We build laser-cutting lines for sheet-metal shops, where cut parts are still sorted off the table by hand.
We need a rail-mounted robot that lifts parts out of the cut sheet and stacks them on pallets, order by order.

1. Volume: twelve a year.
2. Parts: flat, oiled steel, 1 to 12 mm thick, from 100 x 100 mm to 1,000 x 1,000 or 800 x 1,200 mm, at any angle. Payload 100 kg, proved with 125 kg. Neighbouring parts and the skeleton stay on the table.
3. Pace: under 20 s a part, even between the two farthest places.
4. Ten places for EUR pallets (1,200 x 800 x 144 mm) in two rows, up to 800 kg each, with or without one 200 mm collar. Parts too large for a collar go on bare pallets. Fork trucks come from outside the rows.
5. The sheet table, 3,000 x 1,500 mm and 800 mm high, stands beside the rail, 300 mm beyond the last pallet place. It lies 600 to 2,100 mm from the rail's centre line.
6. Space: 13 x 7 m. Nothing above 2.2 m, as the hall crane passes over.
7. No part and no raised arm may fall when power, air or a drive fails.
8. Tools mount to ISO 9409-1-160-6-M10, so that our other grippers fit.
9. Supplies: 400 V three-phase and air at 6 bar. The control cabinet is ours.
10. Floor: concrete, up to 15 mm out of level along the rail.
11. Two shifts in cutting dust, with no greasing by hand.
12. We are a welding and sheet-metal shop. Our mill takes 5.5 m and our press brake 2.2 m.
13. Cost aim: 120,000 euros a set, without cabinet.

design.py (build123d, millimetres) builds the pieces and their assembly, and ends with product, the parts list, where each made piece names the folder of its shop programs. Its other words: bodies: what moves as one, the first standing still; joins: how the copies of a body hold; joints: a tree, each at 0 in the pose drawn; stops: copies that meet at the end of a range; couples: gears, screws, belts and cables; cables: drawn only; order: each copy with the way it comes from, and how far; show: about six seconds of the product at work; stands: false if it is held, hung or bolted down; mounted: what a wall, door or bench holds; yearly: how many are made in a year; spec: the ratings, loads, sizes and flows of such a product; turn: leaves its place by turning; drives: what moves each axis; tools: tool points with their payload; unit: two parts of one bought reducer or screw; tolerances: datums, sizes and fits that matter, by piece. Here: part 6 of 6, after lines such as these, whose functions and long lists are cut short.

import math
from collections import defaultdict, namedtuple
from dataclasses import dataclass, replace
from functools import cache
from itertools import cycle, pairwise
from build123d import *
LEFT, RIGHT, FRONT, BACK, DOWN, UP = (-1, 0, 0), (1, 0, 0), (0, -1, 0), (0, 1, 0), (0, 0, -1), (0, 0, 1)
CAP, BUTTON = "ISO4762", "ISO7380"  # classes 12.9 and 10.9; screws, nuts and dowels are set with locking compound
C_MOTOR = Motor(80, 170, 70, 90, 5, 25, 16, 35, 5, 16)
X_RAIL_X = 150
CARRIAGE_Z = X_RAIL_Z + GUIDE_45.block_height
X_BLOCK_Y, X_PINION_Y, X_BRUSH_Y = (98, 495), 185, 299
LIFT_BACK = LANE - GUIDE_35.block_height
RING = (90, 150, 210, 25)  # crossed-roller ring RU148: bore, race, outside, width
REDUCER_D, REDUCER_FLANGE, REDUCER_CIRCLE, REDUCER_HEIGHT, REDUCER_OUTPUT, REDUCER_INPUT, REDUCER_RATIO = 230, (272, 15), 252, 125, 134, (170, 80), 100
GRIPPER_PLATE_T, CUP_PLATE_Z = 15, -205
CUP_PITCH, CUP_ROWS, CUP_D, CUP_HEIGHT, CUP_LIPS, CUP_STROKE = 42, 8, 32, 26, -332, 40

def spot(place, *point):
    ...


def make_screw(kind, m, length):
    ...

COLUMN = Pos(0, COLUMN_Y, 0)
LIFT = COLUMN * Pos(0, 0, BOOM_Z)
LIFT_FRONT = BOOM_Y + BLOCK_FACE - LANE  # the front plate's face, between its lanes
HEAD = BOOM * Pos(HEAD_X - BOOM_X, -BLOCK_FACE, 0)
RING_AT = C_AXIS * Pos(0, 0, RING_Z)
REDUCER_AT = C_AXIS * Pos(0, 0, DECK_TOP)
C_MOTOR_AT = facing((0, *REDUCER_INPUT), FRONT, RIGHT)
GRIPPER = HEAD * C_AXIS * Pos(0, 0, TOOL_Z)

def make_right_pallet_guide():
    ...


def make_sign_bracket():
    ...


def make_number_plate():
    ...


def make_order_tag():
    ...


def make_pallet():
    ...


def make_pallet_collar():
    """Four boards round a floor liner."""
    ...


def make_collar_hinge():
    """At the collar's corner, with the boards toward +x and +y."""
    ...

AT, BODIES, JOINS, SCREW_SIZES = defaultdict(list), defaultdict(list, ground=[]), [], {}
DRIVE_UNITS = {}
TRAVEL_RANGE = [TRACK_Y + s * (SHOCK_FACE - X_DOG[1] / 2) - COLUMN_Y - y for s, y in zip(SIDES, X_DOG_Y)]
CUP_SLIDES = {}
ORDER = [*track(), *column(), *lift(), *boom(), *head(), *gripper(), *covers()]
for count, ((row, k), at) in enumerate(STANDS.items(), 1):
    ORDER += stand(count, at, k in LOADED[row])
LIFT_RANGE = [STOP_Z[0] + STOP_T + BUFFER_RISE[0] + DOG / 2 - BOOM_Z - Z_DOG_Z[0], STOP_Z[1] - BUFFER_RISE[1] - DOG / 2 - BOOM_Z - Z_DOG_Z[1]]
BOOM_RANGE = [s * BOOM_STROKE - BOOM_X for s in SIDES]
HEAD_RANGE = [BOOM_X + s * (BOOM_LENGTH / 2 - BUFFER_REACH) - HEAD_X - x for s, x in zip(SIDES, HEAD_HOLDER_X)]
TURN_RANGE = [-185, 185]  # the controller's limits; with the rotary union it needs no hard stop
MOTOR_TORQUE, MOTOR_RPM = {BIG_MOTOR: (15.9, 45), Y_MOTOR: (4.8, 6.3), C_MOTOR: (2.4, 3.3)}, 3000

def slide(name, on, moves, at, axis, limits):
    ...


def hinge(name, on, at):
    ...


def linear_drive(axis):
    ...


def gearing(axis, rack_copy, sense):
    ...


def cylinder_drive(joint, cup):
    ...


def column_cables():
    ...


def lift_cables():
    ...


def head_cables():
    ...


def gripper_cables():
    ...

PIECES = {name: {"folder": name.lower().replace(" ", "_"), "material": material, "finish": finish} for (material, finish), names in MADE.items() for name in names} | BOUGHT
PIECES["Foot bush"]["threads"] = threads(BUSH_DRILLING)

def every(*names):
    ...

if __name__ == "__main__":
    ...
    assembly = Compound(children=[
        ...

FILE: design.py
        *[at * make_right_pallet_guide() for at in AT["Right pallet guide"]],  # Right pallet guide
        *[at * make_sign_bracket() for at in AT["Sign bracket"]],  # Sign bracket
        *[at * make_order_tag() for at in AT["Order tag"]],  # Order tag
        *[at * make_number_plate() for at in AT["Number plate"]],  # Number plate
        *[at * make_pallet() for at in AT["Pallet"]],  # Pallet
        *[at * make_pallet_collar() for at in AT["Pallet collar"]],  # Pallet collar
        *[at * make_collar_hinge() for at in AT["Collar hinge"]],  # Collar hinge
        *[at * make_screw(CAP, 3, 8) for at in AT["Cap screw M3x8"]],  # Cap screw M3x8
        *[at * make_screw(CAP, 3, 30) for at in AT["Cap screw M3x30"]],  # Cap screw M3x30
        *[at * make_screw(CAP, 5, 16) for at in AT["Cap screw M5x16"]],  # Cap screw M5x16
        *[at * make_screw(CAP, 5, 25) for at in AT["Cap screw M5x25"]],  # Cap screw M5x25
        *[at * make_screw(CAP, 5, 40) for at in AT["Cap screw M5x40"]],  # Cap screw M5x40
        *[at * make_screw(CAP, 5, 50) for at in AT["Cap screw M5x50"]],  # Cap screw M5x50
        *[at * make_screw(CAP, 5, 60) for at in AT["Cap screw M5x60"]],  # Cap screw M5x60
        *[at * make_screw(CAP, 5, 120) for at in AT["Cap screw M5x120"]],  # Cap screw M5x120
        *[at * make_screw(CAP, 6, 20) for at in AT["Cap screw M6x20"]],  # Cap screw M6x20
        *[at * make_screw(CAP, 6, 25) for at in AT["Cap screw M6x25"]],  # Cap screw M6x25
        *[at * make_screw(CAP, 6, 30) for at in AT["Cap screw M6x30"]],  # Cap screw M6x30
        *[at * make_screw(CAP, 6, 80) for at in AT["Cap screw M6x80"]],  # Cap screw M6x80
        *[at * make_screw(CAP, 6, 110) for at in AT["Cap screw M6x110"]],  # Cap screw M6x110
        *[at * make_screw(CAP, 8, 16) for at in AT["Cap screw M8x16"]],  # Cap screw M8x16
        *[at * make_screw(CAP, 8, 25) for at in AT["Cap screw M8x25"]],  # Cap screw M8x25
        *[at * make_screw(CAP, 8, 30) for at in AT["Cap screw M8x30"]],  # Cap screw M8x30
        *[at * make_screw(CAP, 8, 35) for at in AT["Cap screw M8x35"]],  # Cap screw M8x35
        *[at * make_screw(CAP, 8, 40) for at in AT["Cap screw M8x40"]],  # Cap screw M8x40
        *[at * make_screw(CAP, 8, 45) for at in AT["Cap screw M8x45"]],  # Cap screw M8x45
        *[at * make_screw(CAP, 8, 70) for at in AT["Cap screw M8x70"]],  # Cap screw M8x70
        *[at * make_screw(CAP, 8, 130) for at in AT["Cap screw M8x130"]],  # Cap screw M8x130
        *[at * make_screw(CAP, 10, 30) for at in AT["Cap screw M10x30"]],  # Cap screw M10x30
        *[at * make_screw(CAP, 10, 35) for at in AT["Cap screw M10x35"]],  # Cap screw M10x35
        *[at * make_screw(CAP, 10, 40) for at in AT["Cap screw M10x40"]],  # Cap screw M10x40
        *[at * make_screw(CAP, 10, 45) for at in AT["Cap screw M10x45"]],  # Cap screw M10x45
        *[at * make_screw(CAP, 12, 35) for at in AT["Cap screw M12x35"]],  # Cap screw M12x35
        *[at * make_screw(CAP, 12, 40) for at in AT["Cap screw M12x40"]],  # Cap screw M12x40
        *[at * make_screw(CAP, 12, 45) for at in AT["Cap screw M12x45"]],  # Cap screw M12x45
        *[at * make_screw(CAP, 16, 45) for at in AT["Cap screw M16x45"]],  # Cap screw M16x45
        *[at * make_screw(CAP, 16, 60) for at in AT["Cap screw M16x60"]],  # Cap screw M16x60
        *[at * make_screw(BUTTON, 4, 10) for at in AT["Button screw M4x10"]],  # Button screw M4x10
        *[at * make_screw(BUTTON, 5, 10) for at in AT["Button screw M5x10"]],  # Button screw M5x10
        *[at * make_screw(BUTTON, 5, 12) for at in AT["Button screw M5x12"]],  # Button screw M5x12
        *[at * make_screw(BUTTON, 6, 12) for at in AT["Button screw M6x12"]],  # Button screw M6x12
        *[at * make_screw(BUTTON, 6, 16) for at in AT["Button screw M6x16"]],  # Button screw M6x16
        *[at * make_screw(BUTTON, 10, 35) for at in AT["Button screw M10x35"]],  # Button screw M10x35
    ])

product = {
    "name": "Sorting robot",
    "yearly": 12,
    "pieces": PIECES,
    "bodies": dict(BODIES),
    "joins": JOINS,
    "joints": [
        slide("travel", "ground", "column", spot(COLUMN, X_RAIL_X, X_BLOCK_Y[0], CARRIAGE_Z), BACK, TRAVEL_RANGE),
        slide("lift", "column", "lift", spot(LIFT, 0, LIFT_BACK, 0), UP, LIFT_RANGE),
        slide("boom", "lift", "boom", spot(LIFT, 0, LIFT_FRONT, 0), RIGHT, BOOM_RANGE),
        slide("head", "boom", "head", spot(HEAD, 0, 0, 0), RIGHT, HEAD_RANGE),
        {"name": "turn", "type": "hinge", "on": "head", "moves": "gripper", "at": spot(HEAD * RING_AT, 0, 0, RING[3] / 2), "axis": UP, "range": TURN_RANGE},
        *(slide(joint, "gripper", joint, spot(cup.at, 0, 0, 0), UP, [-cup.stroke, 0]) for joint, cup in CUP_SLIDES.items()),
        *(hinge(f"{axis} pinion", unit.body, unit.at) for axis, unit in DRIVE_UNITS.items()),
        *(hinge(f"{axis} rotor", unit.body, unit.motor_at) for axis, unit in DRIVE_UNITS.items()),
        hinge("turn rotor", "head", HEAD * REDUCER_AT * C_MOTOR_AT),
    ],
    "stops": [
        {"joint": joint, "at": at, "between": pair}
        for joint, limits, pairs in (
            ("travel", TRAVEL_RANGE, (["Travel dog-1", "Shock absorber-4"], ["Travel dog-2", "Shock absorber-1"])),
            ("lift", LIFT_RANGE, (["Stop dog-1", "Lift shock absorber-1"], ["Stop dog-2", "Lift buffer-1"])),
            ("boom", BOOM_RANGE, (["Boom buffer-2", "Boom end plate-2"], ["Boom buffer-1", "Boom end plate-1"])),
            ("head", HEAD_RANGE, (["Boom buffer-3", "Boom end plate-1"], ["Boom buffer-4", "Boom end plate-2"])),
            *((joint, [-cup.stroke, 0], 2 * [[cup.stem, cup.cylinder]]) for joint, cup in CUP_SLIDES.items()),
        )
        for at, pair in zip(limits, pairs)
    ],
    "couples": [
        *gearing("travel", "X rack-1", -1),
        *gearing("lift", "Z rack-1", -1),
        *gearing("boom", "Y rack-2", 1),
        *gearing("head", "Y rack-1", 1),
        {"follows": "turn rotor", "drive": "turn", "ratio": REDUCER_RATIO, "between": ["C reducer input-1", "C reducer output-1"], "unit": True},
    ],
    "drives": [
        *(linear_drive(axis) for axis in DRIVE_UNITS),
        {"joint": "turn", "by": ["C motor-1", "C motor rotor-1"], **dict(zip(("rated", "peak"), (round(0.8 * REDUCER_RATIO * t) for t in MOTOR_TORQUE[C_MOTOR]))), "speed": 6 * MOTOR_RPM / REDUCER_RATIO, "brake": True},
        *(cylinder_drive(joint, cup) for joint, cup in CUP_SLIDES.items()),
    ],
    "tools": [{"on": "Cup plate-1", "at": spot(GRIPPER, 0, 0, CUP_LIPS), "payload_kg": 100}],
    # Supplies, all from the control cabinet through the base connector:
    #   400 V servo outputs: X and Z 11 A (32 A peak) on 4 x 2.5 mm2; Y1 and Y2 3.5 A (5 A), C 1.8 A (3 A) on 4 x 1.5 mm2.
    #     Each motor has one hybrid cable, whose two further pairs carry its 24 V brake (1 A) and its encoder to its own amplifier.
    #   24 V, 6 A, and the fieldbus with its safe protocol, in the 9 mm cable: column box (2 X switches, pump), lift box (2 Z and 2 Y1 switches, height reader, brake valve, pump),
    #     head box (2 Y2 switches, C cam switch, pump), and through the slip ring the gripper's bus node (2 ejectors with their vacuum switches, pressure switch, sheet sensor).
    #     The node feeds 4 driver boards in a row on ribbon cable; each pulses the 32 coils of 16 bistable valves, 21 mA a coil.
    #   Air, 6 bar, in the 12 mm hose: brake valve, rotary union, manifold, 2 ejectors; 2 bar and vacuum through the galleries of 4 manifolds to 64 valves, and from each
    #   Without 24 V or bus the cup valves stay as they are and the ejectors suck; without air their check valves keep the vacuum; without either the rail brakes shut.
    #   Earth: a 10 mm2 lead from the connector to the track's own screw; each motor cable's fourth core earths its motor and the metal boxes on its way,
    #     and through their bare seats each link. The breakers and the 24 V fuse are in the cabinet; each driver board has its own fuse.
    #   The overtravel switches have two channels each, into the boxes' safe inputs. They, a silent bus and the cell's stop buttons trip the cabinet's safety controller,
    #     apart from the motion controller: it ramps the drives down (stop category 1), then cuts their torque, the brakes' supply and the brake valve.
    #     When the height reader and the lift motor's encoder differ by 5 mm, it cuts all three at once.
    "cables": [*column_cables(), *lift_cables(), *head_cables(), *gripper_cables()],
    "order": ORDER,
    "show": [
        {"move": {"lift": -360, **{joint: -cup.stroke for joint, cup in CUP_SLIDES.items()}}, "seconds": 1.5},
        {"move": {"lift": -130}, "seconds": 1},
        {"move": {"boom": 1700, "head": 2160, "travel": -2200, "turn": 180}, "seconds": 3.5},
        {"move": {"lift": -360}, "seconds": 1},
        {"move": {"lift": -130, **dict.fromkeys(CUP_SLIDES, 0)}, "seconds": 1},
    ],
    "tolerances": {"together": [["X carriage", "Mast foot"]]},
    "stands": False,
    "mounted": every("Stand end", "Stand foot", "Levelling foot"),
    "spec": {
        "grams": 4000000,
        "volts": 400,
        "loads": [{"on": "Cup plate-1", "newtons": 1230, "way": DOWN, "at": spot(GRIPPER, 0, 0, CUP_PLATE_Z)}],  # the test load, 125 kg
    },
}
